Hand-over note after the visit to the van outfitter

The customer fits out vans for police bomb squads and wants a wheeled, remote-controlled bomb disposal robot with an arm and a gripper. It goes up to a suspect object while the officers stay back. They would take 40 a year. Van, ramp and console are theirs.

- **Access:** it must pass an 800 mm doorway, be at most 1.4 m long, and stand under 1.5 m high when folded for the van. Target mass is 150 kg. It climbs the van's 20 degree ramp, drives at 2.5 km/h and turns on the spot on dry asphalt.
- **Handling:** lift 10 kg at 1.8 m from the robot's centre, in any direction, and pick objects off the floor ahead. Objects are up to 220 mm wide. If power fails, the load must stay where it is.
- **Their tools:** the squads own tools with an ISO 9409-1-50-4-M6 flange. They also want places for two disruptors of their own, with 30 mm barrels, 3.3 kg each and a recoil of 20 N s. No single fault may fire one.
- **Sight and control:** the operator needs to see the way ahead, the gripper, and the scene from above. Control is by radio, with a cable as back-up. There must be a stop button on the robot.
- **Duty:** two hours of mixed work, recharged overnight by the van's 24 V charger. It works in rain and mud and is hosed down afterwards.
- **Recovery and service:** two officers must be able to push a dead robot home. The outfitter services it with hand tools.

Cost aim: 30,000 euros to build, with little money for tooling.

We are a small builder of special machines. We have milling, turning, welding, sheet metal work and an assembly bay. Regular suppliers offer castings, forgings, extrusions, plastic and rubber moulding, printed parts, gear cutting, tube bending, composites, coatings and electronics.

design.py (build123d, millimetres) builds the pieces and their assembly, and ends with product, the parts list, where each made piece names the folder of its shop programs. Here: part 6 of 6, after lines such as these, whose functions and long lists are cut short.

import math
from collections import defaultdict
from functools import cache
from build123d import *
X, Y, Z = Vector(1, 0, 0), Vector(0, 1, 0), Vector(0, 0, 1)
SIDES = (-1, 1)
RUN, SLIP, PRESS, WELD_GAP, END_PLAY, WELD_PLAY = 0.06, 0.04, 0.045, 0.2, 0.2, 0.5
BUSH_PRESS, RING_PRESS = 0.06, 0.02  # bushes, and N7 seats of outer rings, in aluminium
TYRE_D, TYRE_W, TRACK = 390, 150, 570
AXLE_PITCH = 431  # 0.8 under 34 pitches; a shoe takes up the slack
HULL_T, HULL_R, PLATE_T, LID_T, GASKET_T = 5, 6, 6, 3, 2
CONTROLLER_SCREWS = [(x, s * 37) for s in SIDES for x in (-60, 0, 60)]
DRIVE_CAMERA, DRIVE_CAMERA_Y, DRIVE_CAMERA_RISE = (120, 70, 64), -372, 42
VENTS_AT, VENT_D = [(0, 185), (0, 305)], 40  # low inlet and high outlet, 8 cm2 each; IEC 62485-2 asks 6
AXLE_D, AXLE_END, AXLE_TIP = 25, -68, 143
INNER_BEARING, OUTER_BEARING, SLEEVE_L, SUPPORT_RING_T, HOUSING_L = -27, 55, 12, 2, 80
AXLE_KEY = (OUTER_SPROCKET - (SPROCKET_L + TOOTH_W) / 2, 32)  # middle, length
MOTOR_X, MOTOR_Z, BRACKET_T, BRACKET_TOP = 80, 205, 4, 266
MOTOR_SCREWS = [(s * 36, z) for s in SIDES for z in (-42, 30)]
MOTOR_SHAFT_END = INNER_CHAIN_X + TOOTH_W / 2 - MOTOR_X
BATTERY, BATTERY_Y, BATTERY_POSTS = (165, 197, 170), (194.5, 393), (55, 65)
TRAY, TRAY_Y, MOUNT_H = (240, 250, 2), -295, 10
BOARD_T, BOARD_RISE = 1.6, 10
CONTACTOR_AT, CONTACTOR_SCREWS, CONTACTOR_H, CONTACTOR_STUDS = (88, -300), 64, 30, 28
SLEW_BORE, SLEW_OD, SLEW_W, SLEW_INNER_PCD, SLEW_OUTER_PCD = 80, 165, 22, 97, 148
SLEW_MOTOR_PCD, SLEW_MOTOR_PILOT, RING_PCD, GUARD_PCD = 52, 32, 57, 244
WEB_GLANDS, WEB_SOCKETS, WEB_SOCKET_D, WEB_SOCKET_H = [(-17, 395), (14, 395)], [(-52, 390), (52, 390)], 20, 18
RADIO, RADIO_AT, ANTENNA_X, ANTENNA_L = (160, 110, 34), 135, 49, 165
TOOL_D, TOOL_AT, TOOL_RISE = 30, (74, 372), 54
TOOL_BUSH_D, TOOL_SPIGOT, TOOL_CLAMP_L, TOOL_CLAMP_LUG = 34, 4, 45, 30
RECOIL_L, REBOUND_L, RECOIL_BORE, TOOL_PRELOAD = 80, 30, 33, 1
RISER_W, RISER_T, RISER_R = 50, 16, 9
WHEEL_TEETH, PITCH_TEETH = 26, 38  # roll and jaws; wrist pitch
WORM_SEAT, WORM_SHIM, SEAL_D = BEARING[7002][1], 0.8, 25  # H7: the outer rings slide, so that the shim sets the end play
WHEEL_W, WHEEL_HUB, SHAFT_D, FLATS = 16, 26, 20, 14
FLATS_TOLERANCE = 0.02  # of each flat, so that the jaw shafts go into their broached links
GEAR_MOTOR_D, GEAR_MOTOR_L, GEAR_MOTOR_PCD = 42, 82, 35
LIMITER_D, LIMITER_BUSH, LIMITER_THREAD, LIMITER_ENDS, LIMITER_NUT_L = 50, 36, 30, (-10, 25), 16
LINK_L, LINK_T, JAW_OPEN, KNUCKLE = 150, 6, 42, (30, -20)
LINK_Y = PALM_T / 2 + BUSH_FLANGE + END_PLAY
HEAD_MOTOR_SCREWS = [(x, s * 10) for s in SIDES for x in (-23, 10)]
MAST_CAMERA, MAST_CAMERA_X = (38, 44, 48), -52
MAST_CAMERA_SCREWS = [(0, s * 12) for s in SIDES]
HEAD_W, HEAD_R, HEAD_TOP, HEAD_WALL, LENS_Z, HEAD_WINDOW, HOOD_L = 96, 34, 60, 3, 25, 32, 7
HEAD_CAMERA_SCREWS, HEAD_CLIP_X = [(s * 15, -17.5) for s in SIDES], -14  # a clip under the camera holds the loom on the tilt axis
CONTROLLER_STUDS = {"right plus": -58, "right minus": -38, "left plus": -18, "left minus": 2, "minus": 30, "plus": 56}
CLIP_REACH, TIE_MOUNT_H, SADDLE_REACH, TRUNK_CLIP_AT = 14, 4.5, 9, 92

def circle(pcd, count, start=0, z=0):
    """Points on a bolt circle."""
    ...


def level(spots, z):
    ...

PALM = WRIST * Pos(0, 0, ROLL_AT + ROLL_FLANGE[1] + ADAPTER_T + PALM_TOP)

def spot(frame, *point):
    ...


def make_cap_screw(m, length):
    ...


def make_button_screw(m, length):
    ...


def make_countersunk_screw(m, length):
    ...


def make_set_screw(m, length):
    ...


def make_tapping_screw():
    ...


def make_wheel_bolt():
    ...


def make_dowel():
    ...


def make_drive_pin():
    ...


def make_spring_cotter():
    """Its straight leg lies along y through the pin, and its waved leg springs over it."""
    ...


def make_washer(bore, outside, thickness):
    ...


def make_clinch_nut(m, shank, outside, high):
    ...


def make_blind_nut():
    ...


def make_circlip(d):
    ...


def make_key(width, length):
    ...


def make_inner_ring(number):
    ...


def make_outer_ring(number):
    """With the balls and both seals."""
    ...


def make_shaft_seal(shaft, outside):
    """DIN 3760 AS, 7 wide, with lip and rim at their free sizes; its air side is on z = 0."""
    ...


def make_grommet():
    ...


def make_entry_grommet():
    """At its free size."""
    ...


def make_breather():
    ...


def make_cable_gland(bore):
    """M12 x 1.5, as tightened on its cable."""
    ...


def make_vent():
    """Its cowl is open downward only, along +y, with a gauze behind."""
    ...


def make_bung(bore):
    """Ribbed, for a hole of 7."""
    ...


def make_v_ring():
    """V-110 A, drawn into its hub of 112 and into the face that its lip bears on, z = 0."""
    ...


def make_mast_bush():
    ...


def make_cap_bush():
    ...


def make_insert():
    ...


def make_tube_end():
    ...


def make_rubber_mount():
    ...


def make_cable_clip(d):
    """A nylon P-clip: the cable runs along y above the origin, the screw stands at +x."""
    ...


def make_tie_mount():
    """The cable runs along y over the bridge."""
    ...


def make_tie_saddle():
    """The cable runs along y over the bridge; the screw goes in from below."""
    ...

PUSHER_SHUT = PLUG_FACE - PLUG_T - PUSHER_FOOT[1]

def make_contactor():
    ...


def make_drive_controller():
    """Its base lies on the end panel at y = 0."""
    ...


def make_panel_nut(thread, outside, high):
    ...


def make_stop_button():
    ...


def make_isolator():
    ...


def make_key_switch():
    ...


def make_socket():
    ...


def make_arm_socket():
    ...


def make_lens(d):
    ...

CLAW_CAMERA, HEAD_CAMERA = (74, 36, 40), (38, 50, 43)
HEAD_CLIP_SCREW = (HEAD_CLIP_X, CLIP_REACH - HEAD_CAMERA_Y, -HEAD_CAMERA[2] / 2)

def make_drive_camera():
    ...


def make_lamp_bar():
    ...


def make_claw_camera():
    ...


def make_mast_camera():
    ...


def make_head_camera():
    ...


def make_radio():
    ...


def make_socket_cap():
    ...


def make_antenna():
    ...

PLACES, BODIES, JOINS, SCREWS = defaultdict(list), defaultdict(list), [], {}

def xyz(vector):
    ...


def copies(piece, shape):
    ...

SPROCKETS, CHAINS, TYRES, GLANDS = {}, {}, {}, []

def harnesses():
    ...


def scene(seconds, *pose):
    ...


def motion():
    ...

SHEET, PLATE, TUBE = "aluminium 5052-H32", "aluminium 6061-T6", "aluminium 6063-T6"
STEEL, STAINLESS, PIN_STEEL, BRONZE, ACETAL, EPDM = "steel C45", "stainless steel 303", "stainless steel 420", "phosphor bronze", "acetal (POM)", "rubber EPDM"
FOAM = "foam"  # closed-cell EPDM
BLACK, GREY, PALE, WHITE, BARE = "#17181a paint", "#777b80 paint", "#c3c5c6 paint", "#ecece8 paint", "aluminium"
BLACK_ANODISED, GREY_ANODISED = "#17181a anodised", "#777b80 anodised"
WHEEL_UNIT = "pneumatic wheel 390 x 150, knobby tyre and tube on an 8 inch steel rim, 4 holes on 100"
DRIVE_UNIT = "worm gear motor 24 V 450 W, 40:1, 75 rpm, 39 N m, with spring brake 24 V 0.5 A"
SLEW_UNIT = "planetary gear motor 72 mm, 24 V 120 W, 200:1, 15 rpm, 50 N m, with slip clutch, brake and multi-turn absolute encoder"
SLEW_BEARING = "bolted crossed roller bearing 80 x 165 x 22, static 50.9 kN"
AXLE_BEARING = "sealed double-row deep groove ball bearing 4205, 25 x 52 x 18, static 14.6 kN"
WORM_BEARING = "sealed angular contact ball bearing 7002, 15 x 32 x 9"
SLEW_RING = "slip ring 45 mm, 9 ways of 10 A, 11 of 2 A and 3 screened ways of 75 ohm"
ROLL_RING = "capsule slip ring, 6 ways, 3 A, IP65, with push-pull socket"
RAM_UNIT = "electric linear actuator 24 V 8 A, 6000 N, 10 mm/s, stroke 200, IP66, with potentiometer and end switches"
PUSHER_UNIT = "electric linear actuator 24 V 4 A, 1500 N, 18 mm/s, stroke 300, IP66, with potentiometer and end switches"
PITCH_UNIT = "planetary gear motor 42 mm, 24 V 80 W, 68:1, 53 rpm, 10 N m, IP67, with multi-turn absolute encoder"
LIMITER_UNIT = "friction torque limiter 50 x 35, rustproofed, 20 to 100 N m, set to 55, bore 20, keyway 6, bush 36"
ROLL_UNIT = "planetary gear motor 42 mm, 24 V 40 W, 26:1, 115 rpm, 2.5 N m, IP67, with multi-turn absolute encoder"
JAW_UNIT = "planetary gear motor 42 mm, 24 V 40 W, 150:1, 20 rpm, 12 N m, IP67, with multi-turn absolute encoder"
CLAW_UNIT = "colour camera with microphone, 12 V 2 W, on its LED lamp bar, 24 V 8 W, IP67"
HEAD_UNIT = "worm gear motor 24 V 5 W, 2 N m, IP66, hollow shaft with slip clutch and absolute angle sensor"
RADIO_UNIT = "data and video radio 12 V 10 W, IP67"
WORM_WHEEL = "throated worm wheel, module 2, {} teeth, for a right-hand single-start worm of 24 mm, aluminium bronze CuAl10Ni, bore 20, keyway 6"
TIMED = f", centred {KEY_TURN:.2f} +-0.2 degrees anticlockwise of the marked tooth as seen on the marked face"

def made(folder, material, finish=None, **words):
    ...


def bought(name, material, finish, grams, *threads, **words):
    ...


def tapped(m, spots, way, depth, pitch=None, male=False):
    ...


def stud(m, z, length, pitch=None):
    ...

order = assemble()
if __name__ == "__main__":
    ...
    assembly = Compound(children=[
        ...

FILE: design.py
        *copies("Contactor", make_contactor()),  # Contactor
        *copies("Drive controller", make_drive_controller()),  # Drive controller
        *copies("Isolator", make_isolator()),  # Isolator
        *copies("Key switch", make_key_switch()),  # Key switch
        *copies("Arming switch", make_key_switch()),  # Arming switch
        *copies("Stop button", make_stop_button()),  # Stop button
        *copies("Tether socket", make_socket()),  # Tether socket
        *copies("Charging socket", make_socket()),  # Charging socket
        *copies("Firing socket", make_socket()),  # Firing socket
        *copies("Arm socket", make_arm_socket()),  # Arm socket
        *copies("Panel nut M40", make_panel_nut(VENT_D, 46, 6)),  # Panel nut M40
        *copies("Panel nut M22", make_panel_nut(22, 27, 4)),  # Panel nut M22
        *copies("Panel nut M20", make_panel_nut(WEB_SOCKET_D, 24, 4)),  # Panel nut M20
        *copies("Panel nut M16", make_panel_nut(16, 19, 3)),  # Panel nut M16
        *copies("Drive camera", make_drive_camera()),  # Drive camera
        *copies("Lamp bar", make_lamp_bar()),  # Lamp bar
        *copies("Claw camera", make_claw_camera()),  # Claw camera
        *copies("Mast camera", make_mast_camera()),  # Mast camera
        *copies("Head camera", make_head_camera()),  # Head camera
        *copies("Window 14", make_lens(14)),  # Window 14
        *copies("Window 20", make_lens(20)),  # Window 20
        *copies("Window 26", make_lens(26)),  # Window 26
        *copies("Window 32", make_lens(HEAD_WINDOW)),  # Window 32
        *copies("Radio", make_radio()),  # Radio
        *copies("Socket cap", make_socket_cap()),  # Socket cap
        *copies("Antenna", make_antenna()),  # Antenna
        *copies("Bearing 6205 inner ring", make_inner_ring(6205)),  # Bearing 6205 inner ring
        *copies("Bearing 6205 outer ring", make_outer_ring(6205)),  # Bearing 6205 outer ring
        *copies("Bearing 4205 inner ring", make_inner_ring(4205)),  # Bearing 4205 inner ring
        *copies("Bearing 4205 outer ring", make_outer_ring(4205)),  # Bearing 4205 outer ring
        *copies("Support ring", make_washer(AXLE_D + 0.1, 35, SUPPORT_RING_T)),  # Support ring
        *copies("Bearing 6004 inner ring", make_inner_ring(6004)),  # Bearing 6004 inner ring
        *copies("Bearing 6004 outer ring", make_outer_ring(6004)),  # Bearing 6004 outer ring
        *copies("Bearing 7002 inner ring", make_inner_ring(7002)),  # Bearing 7002 inner ring
        *copies("Bearing 7002 outer ring", make_outer_ring(7002)),  # Bearing 7002 outer ring
        *copies("Worm shim", make_washer(24, 31.8, WORM_SHIM)),  # Worm shim
        *copies("V-ring", make_v_ring()),  # V-ring
        *copies("Axle seal", make_shaft_seal(35, 52)),  # Axle seal
        *copies("Wrist seal", make_shaft_seal(SEAL_D, 35)),  # Wrist seal
        *copies("Key 8x32", make_key(8, AXLE_KEY[1])),  # Key 8x32
        *copies("Key 6x25", make_key(6, 25)),  # Key 6x25
        *copies("Circlip 8", make_circlip(8)),  # Circlip 8
        *copies("Circlip 12", make_circlip(12)),  # Circlip 12
        *copies("Circlip 16", make_circlip(16)),  # Circlip 16
        *copies("Circlip 20", make_circlip(20)),  # Circlip 20
        *copies("Circlip 25", make_circlip(25)),  # Circlip 25
        *copies("End washer", make_washer(8.4, 24, 2)),  # End washer
        *copies("Drive pin", make_drive_pin()),  # Drive pin
        *copies("Spring cotter", make_spring_cotter()),  # Spring cotter
        *copies("Dowel 6x12", make_dowel()),  # Dowel 6x12
        *copies("Blind clinch nut", make_blind_nut()),  # Blind clinch nut
        *copies("Pad insert", make_insert()),  # Pad insert
        *copies("Clinch nut M4", make_clinch_nut(4, 5.4, 7.9, 2)),  # Clinch nut M4
        *copies("Clinch nut M5", make_clinch_nut(5, 6.4, 8.7, 2)),  # Clinch nut M5
        *copies("Clinch nut M6", make_clinch_nut(6, 8.7, 11, 4)),  # Clinch nut M6
        *copies("Clinch nut M8", make_clinch_nut(8, 10.5, 12.7, 5.5)),  # Clinch nut M8
        *copies("Standoff", make_washer(3, 4.2, BOARD_RISE)),  # Standoff
        *copies("Tapping screw", make_tapping_screw()),  # Tapping screw
        *copies("Grommet", make_grommet()),  # Grommet
        *copies("Entry grommet", make_entry_grommet()),  # Entry grommet
        *copies("Breather", make_breather()),  # Breather
        *copies("Cable gland 4", make_cable_gland(4)),  # Cable gland 4
        *copies("Cable gland 5", make_cable_gland(5.4)),  # Cable gland 5
        *copies("Gland seal", make_washer(12, 16, 1)),  # Gland seal
        *copies("Vent", make_vent()),  # Vent
        *copies("Mast bush", make_mast_bush()),  # Mast bush
        *copies("Cap bush", make_cap_bush()),  # Cap bush
        *copies("Cable bung", make_bung(4.2)),  # Cable bung
        *copies("Panel nut M12", make_panel_nut(12, 18, 5)),  # Panel nut M12
        *copies("Tube end", make_tube_end()),  # Tube end
        *copies("Rubber mount", make_rubber_mount()),  # Rubber mount
        *copies("Recoil buffer", make_washer(RECOIL_BORE, RISER_W, RECOIL_L)),  # Recoil buffer
        *copies("Rebound buffer", make_washer(RECOIL_BORE, RISER_W, REBOUND_L)),  # Rebound buffer
        *copies("Barrel bush", make_washer(TOOL_D + 0.1, TOOL_BUSH_D + BUSH_PRESS, RISER_T + TOOL_SPIGOT)),  # Barrel bush
        *copies("Terminal nut", make_panel_nut(6, 10, 5.2)),  # Terminal nut
        *copies("Cable clip 4", make_cable_clip(4)),  # Cable clip 4
        *copies("Cable clip 5", make_cable_clip(5)),  # Cable clip 5
        *copies("Cable clip 6", make_cable_clip(6)),  # Cable clip 6
        *copies("Tie mount", make_tie_mount()),  # Tie mount
        *copies("Tie saddle", make_tie_saddle()),  # Tie saddle
        *copies("Button screw M3x8", make_button_screw(3, 8)),  # Button screw M3x8
        *copies("Button screw M3x12", make_button_screw(3, 12)),  # Button screw M3x12
        *copies("Button screw M4x6", make_button_screw(4, 6)),  # Button screw M4x6
        *copies("Button screw M4x8", make_button_screw(4, 8)),  # Button screw M4x8
        *copies("Button screw M5x10", make_button_screw(5, 10)),  # Button screw M5x10
        *copies("Button screw M5x12", make_button_screw(5, 12)),  # Button screw M5x12
        *copies("Button screw M5x16", make_button_screw(5, 16)),  # Button screw M5x16
        *copies("Button screw M6x12", make_button_screw(6, 12)),  # Button screw M6x12
        *copies("Button screw M6x16", make_button_screw(6, 16)),  # Button screw M6x16
        *copies("Button screw M6x25", make_button_screw(6, 25)),  # Button screw M6x25
        *copies("Button screw M8x12", make_button_screw(8, 12)),  # Button screw M8x12
        *copies("Button screw M8x16", make_button_screw(8, 16)),  # Button screw M8x16
        *copies("Button screw M8x20", make_button_screw(8, 20)),  # Button screw M8x20
        *copies("Button screw M10x25", make_button_screw(10, 25)),  # Button screw M10x25
        *copies("Cap screw M3x10", make_cap_screw(3, 10)),  # Cap screw M3x10
        *copies("Cap screw M4x8", make_cap_screw(4, 8)),  # Cap screw M4x8
        *copies("Cap screw M4x10", make_cap_screw(4, 10)),  # Cap screw M4x10
        *copies("Cap screw M4x12", make_cap_screw(4, 12)),  # Cap screw M4x12
        *copies("Cap screw M5x16", make_cap_screw(5, 16)),  # Cap screw M5x16
        *copies("Cap screw M5x20", make_cap_screw(5, 20)),  # Cap screw M5x20
        *copies("Cap screw M5x25", make_cap_screw(5, 25)),  # Cap screw M5x25
        *copies("Cap screw M5x35", make_cap_screw(5, 35)),  # Cap screw M5x35
        *copies("Cap screw M5x45", make_cap_screw(5, 45)),  # Cap screw M5x45
        *copies("Cap screw M5x70", make_cap_screw(5, 70)),  # Cap screw M5x70
        *copies("Cap screw M5x80", make_cap_screw(5, 80)),  # Cap screw M5x80
        *copies("Cap screw M6x16", make_cap_screw(6, 16)),  # Cap screw M6x16
        *copies("Cap screw M6x20", make_cap_screw(6, 20)),  # Cap screw M6x20
        *copies("Cap screw M6x30", make_cap_screw(6, 30)),  # Cap screw M6x30
        *copies("Cap screw M6x60", make_cap_screw(6, 60)),  # Cap screw M6x60
        *copies("Cap screw M8x20", make_cap_screw(8, 20)),  # Cap screw M8x20
        *copies("Cap screw M8x25", make_cap_screw(8, 25)),  # Cap screw M8x25
        *copies("Cap screw M8x30", make_cap_screw(8, 30)),  # Cap screw M8x30
        *copies("Countersunk screw M3x6", make_countersunk_screw(3, 6)),  # Countersunk screw M3x6
        *copies("Countersunk screw M6x16", make_countersunk_screw(6, 16)),  # Countersunk screw M6x16
        *copies("Countersunk screw M6x20", make_countersunk_screw(6, 20)),  # Countersunk screw M6x20
        *copies("Countersunk screw M8x25", make_countersunk_screw(8, 25)),  # Countersunk screw M8x25
        *copies("Set screw M4x6", make_set_screw(4, 6)),  # Set screw M4x6
        *copies("Set screw M4x10", make_set_screw(4, 10)),  # Set screw M4x10
        *copies("Wheel bolt M10x16", make_wheel_bolt()),  # Wheel bolt M10x16
    ])

    product = {
        "name": "Six-wheeled bomb disposal robot",
        "yearly": 40,
        "pieces": {
            "Tub": made("tub", SHEET, BLACK),
            "Belly plate": made("belly_plate", SHEET, BLACK_ANODISED),
            "Nose plate": made("nose_plate", SHEET, BLACK),
            "Tail plate": made("tail_plate", SHEET, BLACK),
            "Bulkhead": made("bulkhead", SHEET, BLACK),
            "Battery bulkhead": made("battery_bulkhead", SHEET, BLACK),
            "Cradle side": made("cradle_side", SHEET, BLACK),
            "Deck": made("deck", SHEET, BLACK),
            "Lid gasket": made("lid_gasket", FOAM, "black rubber"),
            "Lid frame": made("lid_frame", SHEET, BLACK_ANODISED),
            "Front lid": made("front_lid", SHEET, BLACK),
            "Rear lid": made("rear_lid", SHEET, BLACK),
            "Panel gasket": made("panel_gasket", FOAM, "black rubber"),
            "Panel frame": made("panel_frame", SHEET, BLACK_ANODISED),
            "End panel": made("end_panel", SHEET, BLACK),
            "Grab bar": made("grab_bar", PLATE, BARE),
            "Cowl": made("cowl", SHEET, BARE),
            "Stop pedestal": made("stop_pedestal", "PA12", "black plastic"),
            "Camera cradle": made("camera_cradle", SHEET, BLACK),
            "Camera hood": made("camera_hood", SHEET, BLACK),
            "Bearing housing": made("bearing_housing", PLATE, BLACK_ANODISED),
            "Axle doubler": made("axle_doubler", SHEET, BLACK),
            "Axle": made("axle", STEEL, "zinc steel"),
            "Axle sleeve": made("axle_sleeve", STAINLESS),
            "Axle spacer": made("axle_spacer", PLATE, BARE),
            "Hub": made("hub", STEEL, "zinc steel"),
            "Left motor bracket": made("left_motor_bracket", SHEET, BARE),
            "Right motor bracket": made("right_motor_bracket", SHEET, BARE),
            "Slot cover": made("slot_cover", SHEET, BLACK_ANODISED),
            "Chain shoe": made("chain_shoe", ACETAL, "white plastic"),
            "Short shoe post": made("short_shoe_post", PLATE, BARE),
            "Long shoe post": made("long_shoe_post", PLATE, BARE),
            "Shoe cover": made("shoe_cover", SHEET, BLACK_ANODISED),
            "Battery strap": made("battery_strap", SHEET, BARE),
            "Strap pad": made("strap_pad", EPDM, "black rubber"),
            "Battery buffer": made("battery_buffer", EPDM, "black rubber"),
            "Electronics tray": made("electronics_tray", SHEET, BARE),
            "Main board": made("main_board", "FR4", "green plastic"),
            "Arm board": made("arm_board", "FR4", "green plastic"),
            "Slew seat": made("slew_seat", PLATE, BLACK_ANODISED),
            "Slew gear": made("slew_gear", "aluminium 7075-T6", GREY_ANODISED),
            "Rotor gasket": made("rotor_gasket", FOAM, "black rubber"),
            "Slew pinion": made("slew_pinion", STEEL, "blackened steel"),
            "Pinion portal": made("pinion_portal", PLATE, BARE),
            "Pinion bush": made("pinion_bush", BRONZE),
            "Slew guard": made("slew_guard", "PA12", "black plastic"),
            "Turret plate": made("turret_plate", PLATE, BLACK_ANODISED),
            "Shoulder bracket": made("shoulder_bracket", PLATE, GREY_ANODISED),
            "Ram clevis": made("ram_clevis", PLATE, BLACK_ANODISED),
            "Clevis pin": made("clevis_pin", PIN_STEEL),
            "Pusher pin": made("pusher_pin", PIN_STEEL),
            "Stub pin": made("stub_pin", PIN_STEEL),
            "Shoulder pin": made("shoulder_pin", STAINLESS),
            "Elbow pin": made("elbow_pin", STAINLESS),
            "Pin cap": made("pin_cap", PLATE, BARE),
            "Pivot bush": made("pivot_bush", BRONZE),
            "Jaw bush": made("jaw_bush", BRONZE),
            "Shoulder tube": made("shoulder_tube", PLATE, BLACK),
            "Elbow tube": made("elbow_tube", PLATE, BLACK),
            "Side member": made("side_member", TUBE, BLACK),
            "Cross tie": made("cross_tie", TUBE, BLACK),
            "Cross bar": made("cross_bar", PLATE, BLACK),
            "Cable bridge": made("cable_bridge", PLATE, BLACK),
            "Elbow boss": made("elbow_boss", PLATE, BLACK),
            "Ram lug": made("ram_lug", PLATE, BLACK),
            "Web": made("web", SHEET, BLACK),
            "Arm cover": made("arm_cover", "PA12", "black plastic"),
            "Cover gasket": made("cover_gasket", FOAM, "black rubber"),
            "Mast bracket": made("mast_bracket", PLATE, BLACK),
            "Outer tube": made("outer_tube", TUBE, BLACK),
            "Tail lug": made("tail_lug", PLATE, BLACK),
            "Top plate": made("top_plate", PLATE, BLACK),
            "Inner tube": made("inner_tube", TUBE, BLACK_ANODISED),
            "Front pad": made("front_pad", ACETAL, "black plastic"),
            "Rear pad": made("rear_pad", ACETAL, "black plastic"),
            "Wide front pad": made("wide_front_pad", ACETAL, "black plastic"),
            "Wide rear pad": made("wide_rear_pad", ACETAL, "black plastic"),
            "Tool clamp": made("tool_clamp", PLATE, BLACK_ANODISED),
            "Clamp riser": made("clamp_riser", PLATE, BLACK_ANODISED),
            "Radio guard": made("radio_guard", PLATE, BARE),
            "Mast clamp": made("tube_clamp", PLATE, BARE),
            "Worm": made("worm", STEEL, "steel"),
            "Pitch worm": made("pitch_worm", STEEL, "steel"),
            "Worm wheel": bought(WORM_WHEEL.format(WHEEL_TEETH) + TIMED, "bronze", "bronze", 265),
            "Pitch wheel": bought(WORM_WHEEL.format(PITCH_TEETH), "bronze", "bronze", 560),
            "Pitch housing": made("pitch_housing", PLATE, BLACK_ANODISED),
            "Roll housing": made("roll_housing", PLATE, BLACK_ANODISED),
            "Bearing cover": made("bearing_cover", PLATE, BLACK_ANODISED),
            "Pitch cover": made("pitch_cover", PLATE, BLACK_ANODISED),
            "Worm cap": made("worm_cap", PLATE, BLACK_ANODISED),
            "Motor flange": made("motor_flange", PLATE, BLACK_ANODISED),
            "Tube plug": made("tube_plug", PLATE, BLACK_ANODISED),
            "Pitch shaft": made("pitch_shaft", STAINLESS),
            "Pitch sleeve": made("pitch_sleeve", STAINLESS),
            "Jaw shaft": made("jaw_shaft", STAINLESS),
            "Roll shaft": made("roll_shaft", STAINLESS),
            "Hoop": made("hoop", SHEET, GREY_ANODISED),
            "Wrist cheek": made("wrist_cheek", PLATE, BLACK_ANODISED),
            "Claw adapter": made("claw_adapter", PLATE, GREY_ANODISED),
            "Palm": made("palm", PLATE, GREY_ANODISED),
            "Palm cover": made("palm_cover", SHEET, GREY_ANODISED),
            "Drive link": made("drive_link", STEEL, "blackened steel"),
            "Idler link": made("idler_link", STEEL, "blackened steel"),
            "Knuckle pin": made("knuckle_pin", PIN_STEEL),
            "Finger": made("finger", PLATE, GREY_ANODISED),
            "Jaw plate": made("jaw_plate", PLATE, GREY_ANODISED),
            "Grip pad": made("grip_pad", "rubber NBR", "black rubber"),
            "Notch pad": made("notch_pad", "rubber NBR", "black rubber"),
            "Mast": made("mast", TUBE, BLACK),
            "Mast cap": made("mast_cap", PLATE, BLACK),
            "Pan housing": made("pan_housing", PLATE, BLACK_ANODISED),
            "Pan hub": made("pan_hub", PLATE, BLACK_ANODISED),
            "Tilt hub": made("tilt_hub", PLATE, BLACK_ANODISED),
            "Trunnion": made("trunnion", ACETAL, "black plastic"),
            "Yoke": made("yoke", SHEET, PALE),
            "Head shell": made("head_shell", "PA12", PALE),
            "Head lid": made("head_lid", "PA12", PALE),
            "Tyre": bought(WHEEL_UNIT, "rubber", "black rubber", 2100),
            "Rim": bought(WHEEL_UNIT, "steel", PALE, 1550),
            "Air tube": bought(WHEEL_UNIT, "rubber", "black rubber", 350),
            "Drive motor": bought(DRIVE_UNIT, "aluminium", GREY, 5200, *[tapped(8, [(s * (MOTOR_X - 4) / 2, y, z) for y, z in MOTOR_SCREWS], -s * X, 14) for s in SIDES]),
            "Drive motor shaft": bought(DRIVE_UNIT, "steel", "steel", 300, tapped(8, [(0, 0, MOTOR_SHAFT_END)], -Z, 16)),
            "Motor sprocket": bought("sprocket 08B-1, 13 teeth, bore 20, keyway 6, 22 long", "steel", "blackened steel", 170),
            "Driven sprocket": bought("double sprocket for two single chains 08B-1, 28 apart, 26 and 20 teeth, bore 25, keyway 8", "steel", "blackened steel", 860),
            "Middle sprocket": bought("double sprocket for two single chains 08B-1, 28 apart, 20 and 20 teeth, bore 25, keyway 8", "steel", "blackened steel", 660),
            "Axle sprocket": bought("sprocket 08B-1, 20 teeth, bore 25, keyway 8", "steel", "blackened steel", 490),
            "Motor chain": bought("roller chain 08B-1, simplex, 56 pitches", "steel", "blackened steel", 490),
            "Axle chain": bought("roller chain 08B-1, simplex, 88 pitches", "steel", "blackened steel", 770),
            "Slew motor": bought(SLEW_UNIT, "steel", BLACK, 3600, tapped(6, circle(SLEW_MOTOR_PCD, 3, 30), -Z, 12)),
            "Slew motor shaft": bought(SLEW_UNIT, "steel", "steel", 150),
            "Slew bearing outer ring": bought(SLEW_BEARING, "steel", "steel", 1370),
            "Slew bearing inner ring": bought(SLEW_BEARING, "steel", "steel", 1230, tapped(5, circle(SLEW_INNER_PCD, 10), Z, SLEW_W)),
            "Turret slip ring": bought(SLEW_RING, "aluminium", BARE, 290),
            "Turret slip ring rotor": bought(SLEW_RING, "PA6", "black plastic", 110),
            "Ram body": bought(RAM_UNIT, "aluminium", WHITE, 1150),
            "Ram foot": bought(RAM_UNIT, "aluminium", BLACK, 140),
            "Ram motor": bought(RAM_UNIT, "steel", BLACK, 650),
            "Ram rod": bought(RAM_UNIT, "stainless steel", "chrome", 460),
            "Load pin": bought("load measuring pin 16 mm, 10 kN both ways, with amplifier 5 V, 0.5 to 4.5 V out, IP67, M8 socket", "stainless steel", "stainless steel", 80),
            "Extension actuator": bought(PUSHER_UNIT, "aluminium", BARE, 750),
            "Extension actuator rod": bought(PUSHER_UNIT, "stainless steel", "chrome", 280, tapped(6, [(0, 0, PUSHER_SHUT)], -Z, 14)),
            "Pitch motor": bought(PITCH_UNIT, "steel", "zinc steel", 700, tapped(4, circle(GEAR_MOTOR_PCD, 4), -Z, 8)),
            "Pitch motor shaft": bought(PITCH_UNIT, "steel", "steel", 14),
            "Limiter hub": bought(LIMITER_UNIT, "steel", "blackened steel", 200, stud(LIMITER_THREAD, LIMITER_ENDS[1], LIMITER_NUT_L + 2, 1.5)),
            "Limiter nut": bought(LIMITER_UNIT, "steel", "blackened steel", 100, tapped(LIMITER_THREAD, [(0, 0, LIMITER_NUT_L)], -Z, 6, 1.5)),
            "Inclinometer": bought("inclination sensor 360 degrees, 5 V 0.1 W, RS-485, IP67, with M5 socket", "aluminium", BLACK, 12),
            "Roll motor": bought(ROLL_UNIT, "steel", "zinc steel", 480, tapped(4, circle(GEAR_MOTOR_PCD, 4), -Z, 8)),
            "Roll motor shaft": bought(ROLL_UNIT, "steel", "steel", 14),
            "Jaw motor": bought(JAW_UNIT, "steel", "zinc steel", 480, tapped(4, circle(GEAR_MOTOR_PCD, 4), -Z, 8)),
            "Jaw motor shaft": bought(JAW_UNIT, "steel", "steel", 14),
            "Wrist slip ring": bought(ROLL_RING, "PA6", "black plastic", 22),
            "Wrist slip ring rotor": bought(ROLL_RING, "PA6", "black plastic", 3),
            "Head motor": bought(HEAD_UNIT, "zinc", "zinc steel", 160, tapped(3, level(HEAD_MOTOR_SCREWS, 0), -Z, 6)),
            "Head motor shaft": bought(HEAD_UNIT, "steel", "steel", 12),
            "Battery": bought("sealed lead-acid battery 12 V 45 Ah, M6 posts, with handle", "ABS", "dark grey plastic", 14500, tapped(6, [(s * BATTERY_POSTS[0], BATTERY_POSTS[1], BATTERY[2] + 5) for s in SIDES], Z, 10, male=True)),
            "Fuse holder": bought("bolt-down fuse 100 A 32 V in its holder, with a 15 A fused tap", "PA6", "black plastic", 70, tapped(6, [(s * 25, 0, 12) for s in SIDES], Z, 10, male=True)),
            "Branch fuse 5 A": bought("blade fuse 5 A 32 V in a holder with M6 stud tongue and screw terminal", "PA6", "black plastic", 25),
            "Branch fuse 30 A": bought("blade fuse 30 A 32 V in a holder with M6 stud tongue and screw terminal", "PA6", "black plastic", 25),
            "Contactor": bought("contactor 100 A, coil 24 V 0.3 A", "PA6", "black plastic", 260, tapped(6, [(0, s * CONTACTOR_STUDS / 2, CONTACTOR_H) for s in SIDES], Z, 10, male=True)),
            "Drive controller": bought("motor controller 24 V, 2 x 60 A, RS-485", "aluminium", BLACK, 650, tapped(5, [(x, 0, z) for x, z in CONTROLLER_SCREWS], Y, 8), tapped(6, [(x, 30, 10) for x in CONTROLLER_STUDS.values()], Y, 10, male=True)),
            "Isolator": bought("battery isolator switch 100 A, 22 mm panel hole", "PA6", "red plastic", 110, stud(22, 10, 16, 1.5), tapped(6, [(s * 11, 0, -PLATE_T - 26) for s in SIDES], -Z, 10, male=True)),
            "Key switch": bought("key switch 22 mm, sealed, 10 A, off - on - start with spring return, with potted leads of 1.2 m", "zinc", "chrome", 70, stud(22, 0, 36, 1.5)),
            "Arming switch": bought("key switch 22 mm, sealed, 2 A, safe - armed, key free only at safe, with potted leads of 1.2 m", "zinc", "chrome", 70, stud(22, 0, 36, 1.5)),
            "Stop button": bought("emergency stop button 22 mm, sealed, 40 mm head, 2 NC", "PA6", "#8c2420 plastic", 65, stud(22, 0, 40, 1.5)),
            "Tether socket": bought("sealed circular panel socket 16 mm, 7 pins, 5 A, with potted leads of 1.2 m, two of them coaxial", "zinc", "chrome", 18, stud(16, 0, 17, 1)),
            "Charging socket": bought("sealed circular panel socket 16 mm, 2 pins, 16 A, with potted leads of 0.5 m", "zinc", "chrome", 18, stud(16, 0, 17, 1)),

            "Firing socket": bought("sealed circular panel socket 16 mm, 6 pins, 5 A, with two potted screened pairs", "zinc", "chrome", 18, stud(16, 0, 17, 1)),
            "Arm socket": bought("M23 panel socket, 19 pins, 7.5 A, IP67, M20 thread", "zinc", "chrome", 40, stud(WEB_SOCKET_D, 0, 10, 1.5)),
            "Panel nut M40": bought("gland locknut M40x1.5", "PA6", "black plastic", 4, tapped(VENT_D, [(0, 0, 0)], Z, 6, 1.5)),
            "Panel nut M22": bought("panel nut M22x1.5", "brass", "chrome", 8, tapped(22, [(0, 0, 0)], Z, 4, 1.5)),
            "Panel nut M20": bought("panel nut M20x1.5", "brass", "chrome", 6, tapped(WEB_SOCKET_D, [(0, 0, 0)], Z, 4, 1.5)),
            "Panel nut M16": bought("panel nut M16x1", "brass", "chrome", 3, tapped(16, [(0, 0, 0)], Z, 3, 1)),
            "Drive camera": bought("drive camera 12 V 2 W, with two LED lamps 24 V 6 W, IP67", "aluminium", PALE, 520, *[tapped(5, [(s * DRIVE_CAMERA[0] / 2, 0, 0)], -s * X, 8) for s in SIDES]),
            "Lamp bar": bought(CLAW_UNIT, "aluminium", PALE, 210),
            "Claw camera": bought(CLAW_UNIT, "aluminium", PALE, 130),
            "Mast camera": bought("wide-angle camera 12 V 2 W, IP67", "aluminium", PALE, 100, tapped(3, level(MAST_CAMERA_SCREWS, MAST_CAMERA[2] / 2), -Z, 6)),
            "Head camera": bought("zoom block camera 12 V 3 W, with serial control", "steel", BLACK, 140, tapped(3, [(x, -HEAD_CAMERA[1] / 2, z) for x, z in HEAD_CAMERA_SCREWS], Y, 6), tapped(4, [HEAD_CLIP_SCREW], Z, 7)),
            "Window 14": bought("camera window 14 x 2, tinted glass", "glass", "#10141c plastic", 0.8),
            "Window 20": bought("lamp window 20 x 2, frosted glass", "glass", "white plastic", 1.6),
            "Window 26": bought("camera window 26 x 2, tinted glass", "glass", "#10141c plastic", 2.6),
            "Window 32": bought("camera window 32 x 2, tinted glass", "glass", "#10141c plastic", 4),
            "Radio": bought(RADIO_UNIT, "aluminium", BLACK, 620, tapped(8, [(ANTENNA_X, 30, RADIO[2])], -Z, 8)),
            "Socket cap": bought(RADIO_UNIT, "aluminium", BARE, 8),
            "Antenna": bought("whip antenna 2.4 GHz, M8 stud", "TPE", "black plastic", 35, stud(8, 0, 7)),
            "Bearing 6205 inner ring": {"bought": "BEARING 6205"},
            "Bearing 6205 outer ring": {"bought": "BEARING 6205"},
            "Bearing 4205 inner ring": bought(AXLE_BEARING, "steel", "steel", 45),
            "Bearing 4205 outer ring": bought(AXLE_BEARING, "steel", "steel", 115),
            "Support ring": bought("support ring DIN 988 S 25 x 35 x 2", "spring steel", "steel", 7),
            "Bearing 6004 inner ring": {"bought": "BEARING 6004"},
            "Bearing 6004 outer ring": {"bought": "BEARING 6004"},
            "Bearing 7002 inner ring": bought(WORM_BEARING, "steel", "steel", 10),
            "Bearing 7002 outer ring": bought(WORM_BEARING, "steel", "steel", 21),
            "Worm shim": bought("shim ring 24 x 31.8, picked from 0.6 to 1 for no end play", "steel", "steel", 2),
            "V-ring": bought("V-ring V-110 A, NBR", "rubber NBR", "black rubber", 20),
            "Axle seal": bought("double-lip radial seal 35 x 52 x 7, NBR", "rubber NBR", "black rubber", 12),
            "Wrist seal": bought("double-lip radial seal 25 x 35 x 7, NBR", "rubber NBR", "black rubber", 7),
            "Key 8x32": bought("parallel key DIN6885 A 8 x 7 x 32, steel C45", STEEL, "steel", 13),
            "Key 6x25": bought("parallel key DIN6885 A 6 x 6 x 25, steel C45", STEEL, "steel", 7),
            "Circlip 8": bought("shaft circlip DIN 471 8 x 0.8, groove 7.6 x 0.9", "spring steel", "blackened steel", 0.2, flexible=True),
            "Circlip 12": bought("shaft circlip DIN 471 12 x 1, groove 11.5 x 1.1", "spring steel", "blackened steel", 0.5, flexible=True),
            "Circlip 16": bought("shaft circlip DIN 471 16 x 1, groove 15.2 x 1.1", "spring steel", "blackened steel", 0.8, flexible=True),
            "Circlip 20": bought("shaft circlip DIN 471 20 x 1.2, groove 19 x 1.3", "spring steel", "blackened steel", 1.3, flexible=True),
            "Circlip 25": bought("shaft circlip DIN 471 25 x 1.2, groove 23.9 x 1.3", "spring steel", "blackened steel", 1.9, flexible=True),
            "End washer": bought("large or penny washer ISO7093 M8, 24 x 2, zinc steel", "steel", "zinc steel", 6),
            "Drive pin": bought("hitch pin 10 x 47 with knob, hardened stainless steel", "stainless steel", "stainless steel", 38),
            "Spring cotter": bought("spring cotter (R-clip), wire 2, for a 10 mm pin", "spring steel", "zinc steel", 2, flexible=True),
            "Dowel 6x12": bought("hardened dowel pin ISO 8734 6 m6 x 12", "steel", "steel", 2.6),
            "Blind clinch nut": bought("blind self-clinching nut M5, closed end", "stainless steel", "stainless steel", 3, tapped(5, [(0, 0, -1.4)], Z, 9.5)),
            "Pad insert": {"bought": "INSERT M4x5"},
            "Clinch nut M4": {"bought": "CLINCH M4"},
            "Clinch nut M5": {"bought": "CLINCH M5"},
            "Clinch nut M6": {"bought": "CLINCH M6"},
            "Clinch nut M8": bought("self-clinching nut M8", "steel", "zinc steel", 3.5, tapped(8, [(0, 0, -0.9)], Z, 6.4)),
            "Standoff": {"bought": "STANDOFF M3x10"},
            "Tapping screw": {"bought": "TAPPING 2.9x9.5"},
            "Grommet": bought("rubber grommet for a 25 mm hole, 25 x 19, 3 mm panel", EPDM, "black rubber", 3),
            "Entry grommet": bought("slit cable entry grommet 16 x 13 x 8.5, for a cable of 6 mm, IP66", EPDM, "black rubber", 1.5),
            "Breather": bought("membrane pressure vent M12 x 1.5 with its O-ring, IP68", "PA6", "black plastic", 3, stud(12, 0, 10, 1.5)),
            "Cable gland 4": bought("cable gland M12 x 1.5, cable 3 to 6.5 mm, nylon, IP68, closed to 4", "PA6", "black plastic", 4, stud(12, 0, 8, 1.5)),
            "Cable gland 5": bought("cable gland M12 x 1.5, cable 3 to 6.5 mm, nylon, IP68, closed to 5.4", "PA6", "black plastic", 4, stud(12, 0, 8, 1.5)),
            "Gland seal": bought("flat sealing washer 12 x 16 x 1, NBR", "rubber NBR", "black rubber", 0.1),
            "Vent": bought("hooded enclosure vent M40 x 1.5 with flame gauze, 8 cm2 free", "PA6", "black plastic", 35, stud(VENT_D, 0, 14, 1.5)),
            "Mast bush": bought("open ribbed bush for tube 30 x 2", "LDPE", "black plastic", 3),
            "Cap bush": bought("open ribbed cable bush for a 20.5 mm hole", "PA6", "black plastic", 1),
            "Cable bung": bought("ribbed cable seal for a 7 mm hole, cable 4 mm", "silicone", "black rubber", 0.2),
            "Panel nut M12": bought("gland locknut M12x1.5", "PA6", "black plastic", 1, tapped(12, [(0, 0, 0)], Z, 5, 1.5)),
            "Tube end": bought("tube end plug for tube 80 x 40 x 3", "LDPE", "black plastic", 13),
            "Rubber mount": bought("rubber mount 15 x 10 M4, stud and tapped hole", "rubber NR", "black rubber", 6, stud(4, 0, 6), tapped(4, [(0, 0, MOUNT_H)], -Z, 5)),
            "Recoil buffer": bought("hollow polyurethane buffer 50 x 33 x 80, 85 Shore A", "rubber PU", "black rubber", 100),
            "Rebound buffer": bought("hollow polyurethane buffer 50 x 33 x 30, 85 Shore A", "rubber PU", "black rubber", 38),
            "Barrel bush": bought("dry-running polymer plain bush 30 x 34 x 20", "PA6", "black plastic", 6),
            "Terminal nut": {"bought": "ISO4032 M6"},
            "Cable clip 4": bought("moulded cable clamp for 4 mm, M4 hole", "PA6", "black plastic", 1),
            "Cable clip 5": bought("moulded cable clamp for 5 mm, M4 hole", "PA6", "black plastic", 1),
            "Cable clip 6": bought("moulded cable clamp for 6 mm, M4 hole", "PA6", "black plastic", 1),
            "Tie mount": bought("self-adhesive cable tie mount 19 x 19", "PA6", "black plastic", 0.7),
            "Tie saddle": bought("screw-on cable tie saddle with M3 insert", "PA6", "black plastic", 0.8, tapped(3, [(0, SADDLE_REACH, 0)], Z, TIE_MOUNT_H)),
            **SCREWS,
        },
        "bodies": BODIES,
        "joins": JOINS,
        "tolerances": {"Jaw shaft": {"general": "ISO 2768-mK", "features": [{"at": xyz((0, t * (FLATS - SLIP) / 2, s * (LINK_Y + LINK_T / 2))), "place": FLATS_TOLERANCE} for s in SIDES for t in SIDES]}},
        **motion(),
        "rolls": {"along": [0, -1, 0], "wheels": [[wheel, tyre] for wheel, tyre in TYRES.items()]},
        # The load-moment limiter knows the hull's lean from its tilt sensor, the pose from the absolute sensors of all axes, and the arm's moment, moving or
        # at rest, from the load pins under both shoulder rams. It stops any move that would leave less than 10 degrees to tipping. On level ground that allows
        # 10 kg at the full 1.8 m within 45 degrees of ahead or astern, 10 kg at 1.1 m abeam, and the empty arm everywhere (14 degrees left at the worst).
        # By the same sensors the controller ends the jaws' travel, and keeps the fingers 20 mm off drive camera, stop button, cowl and tyres.
        "tools": [{"on": "Palm-1", "at": xyz(spot(PALM, 0, 0, LINK_L + 30)), "payload_kg": 10}],
        "order": order,
        "harnesses": harnesses(),
        "show": [
            scene(1.5, 400, 30, 0, 15, 0, 0, 0, 0, -25, 15),
            scene(2, 400, 30, 64, 40, 250, 60, 180, 0, -10, -10),
            scene(0.8, 400, 30, 64, 40, 250, 60, 180, 40, -10, -10),
            scene(1.5, 400, 30, 25, 62, 100, 0, 180, 40, -10, -5),
            scene(1.5, 0, 100, 25, 62, 100, 0, 180, 40, 40, 20),
        ],
        "spec": {"grams": 150000, "size": [2 * AXLE_PITCH + TYRE_D, None, None], "volts": 24, "mates": [["Hub-1", "PCD 100"]]},
    }
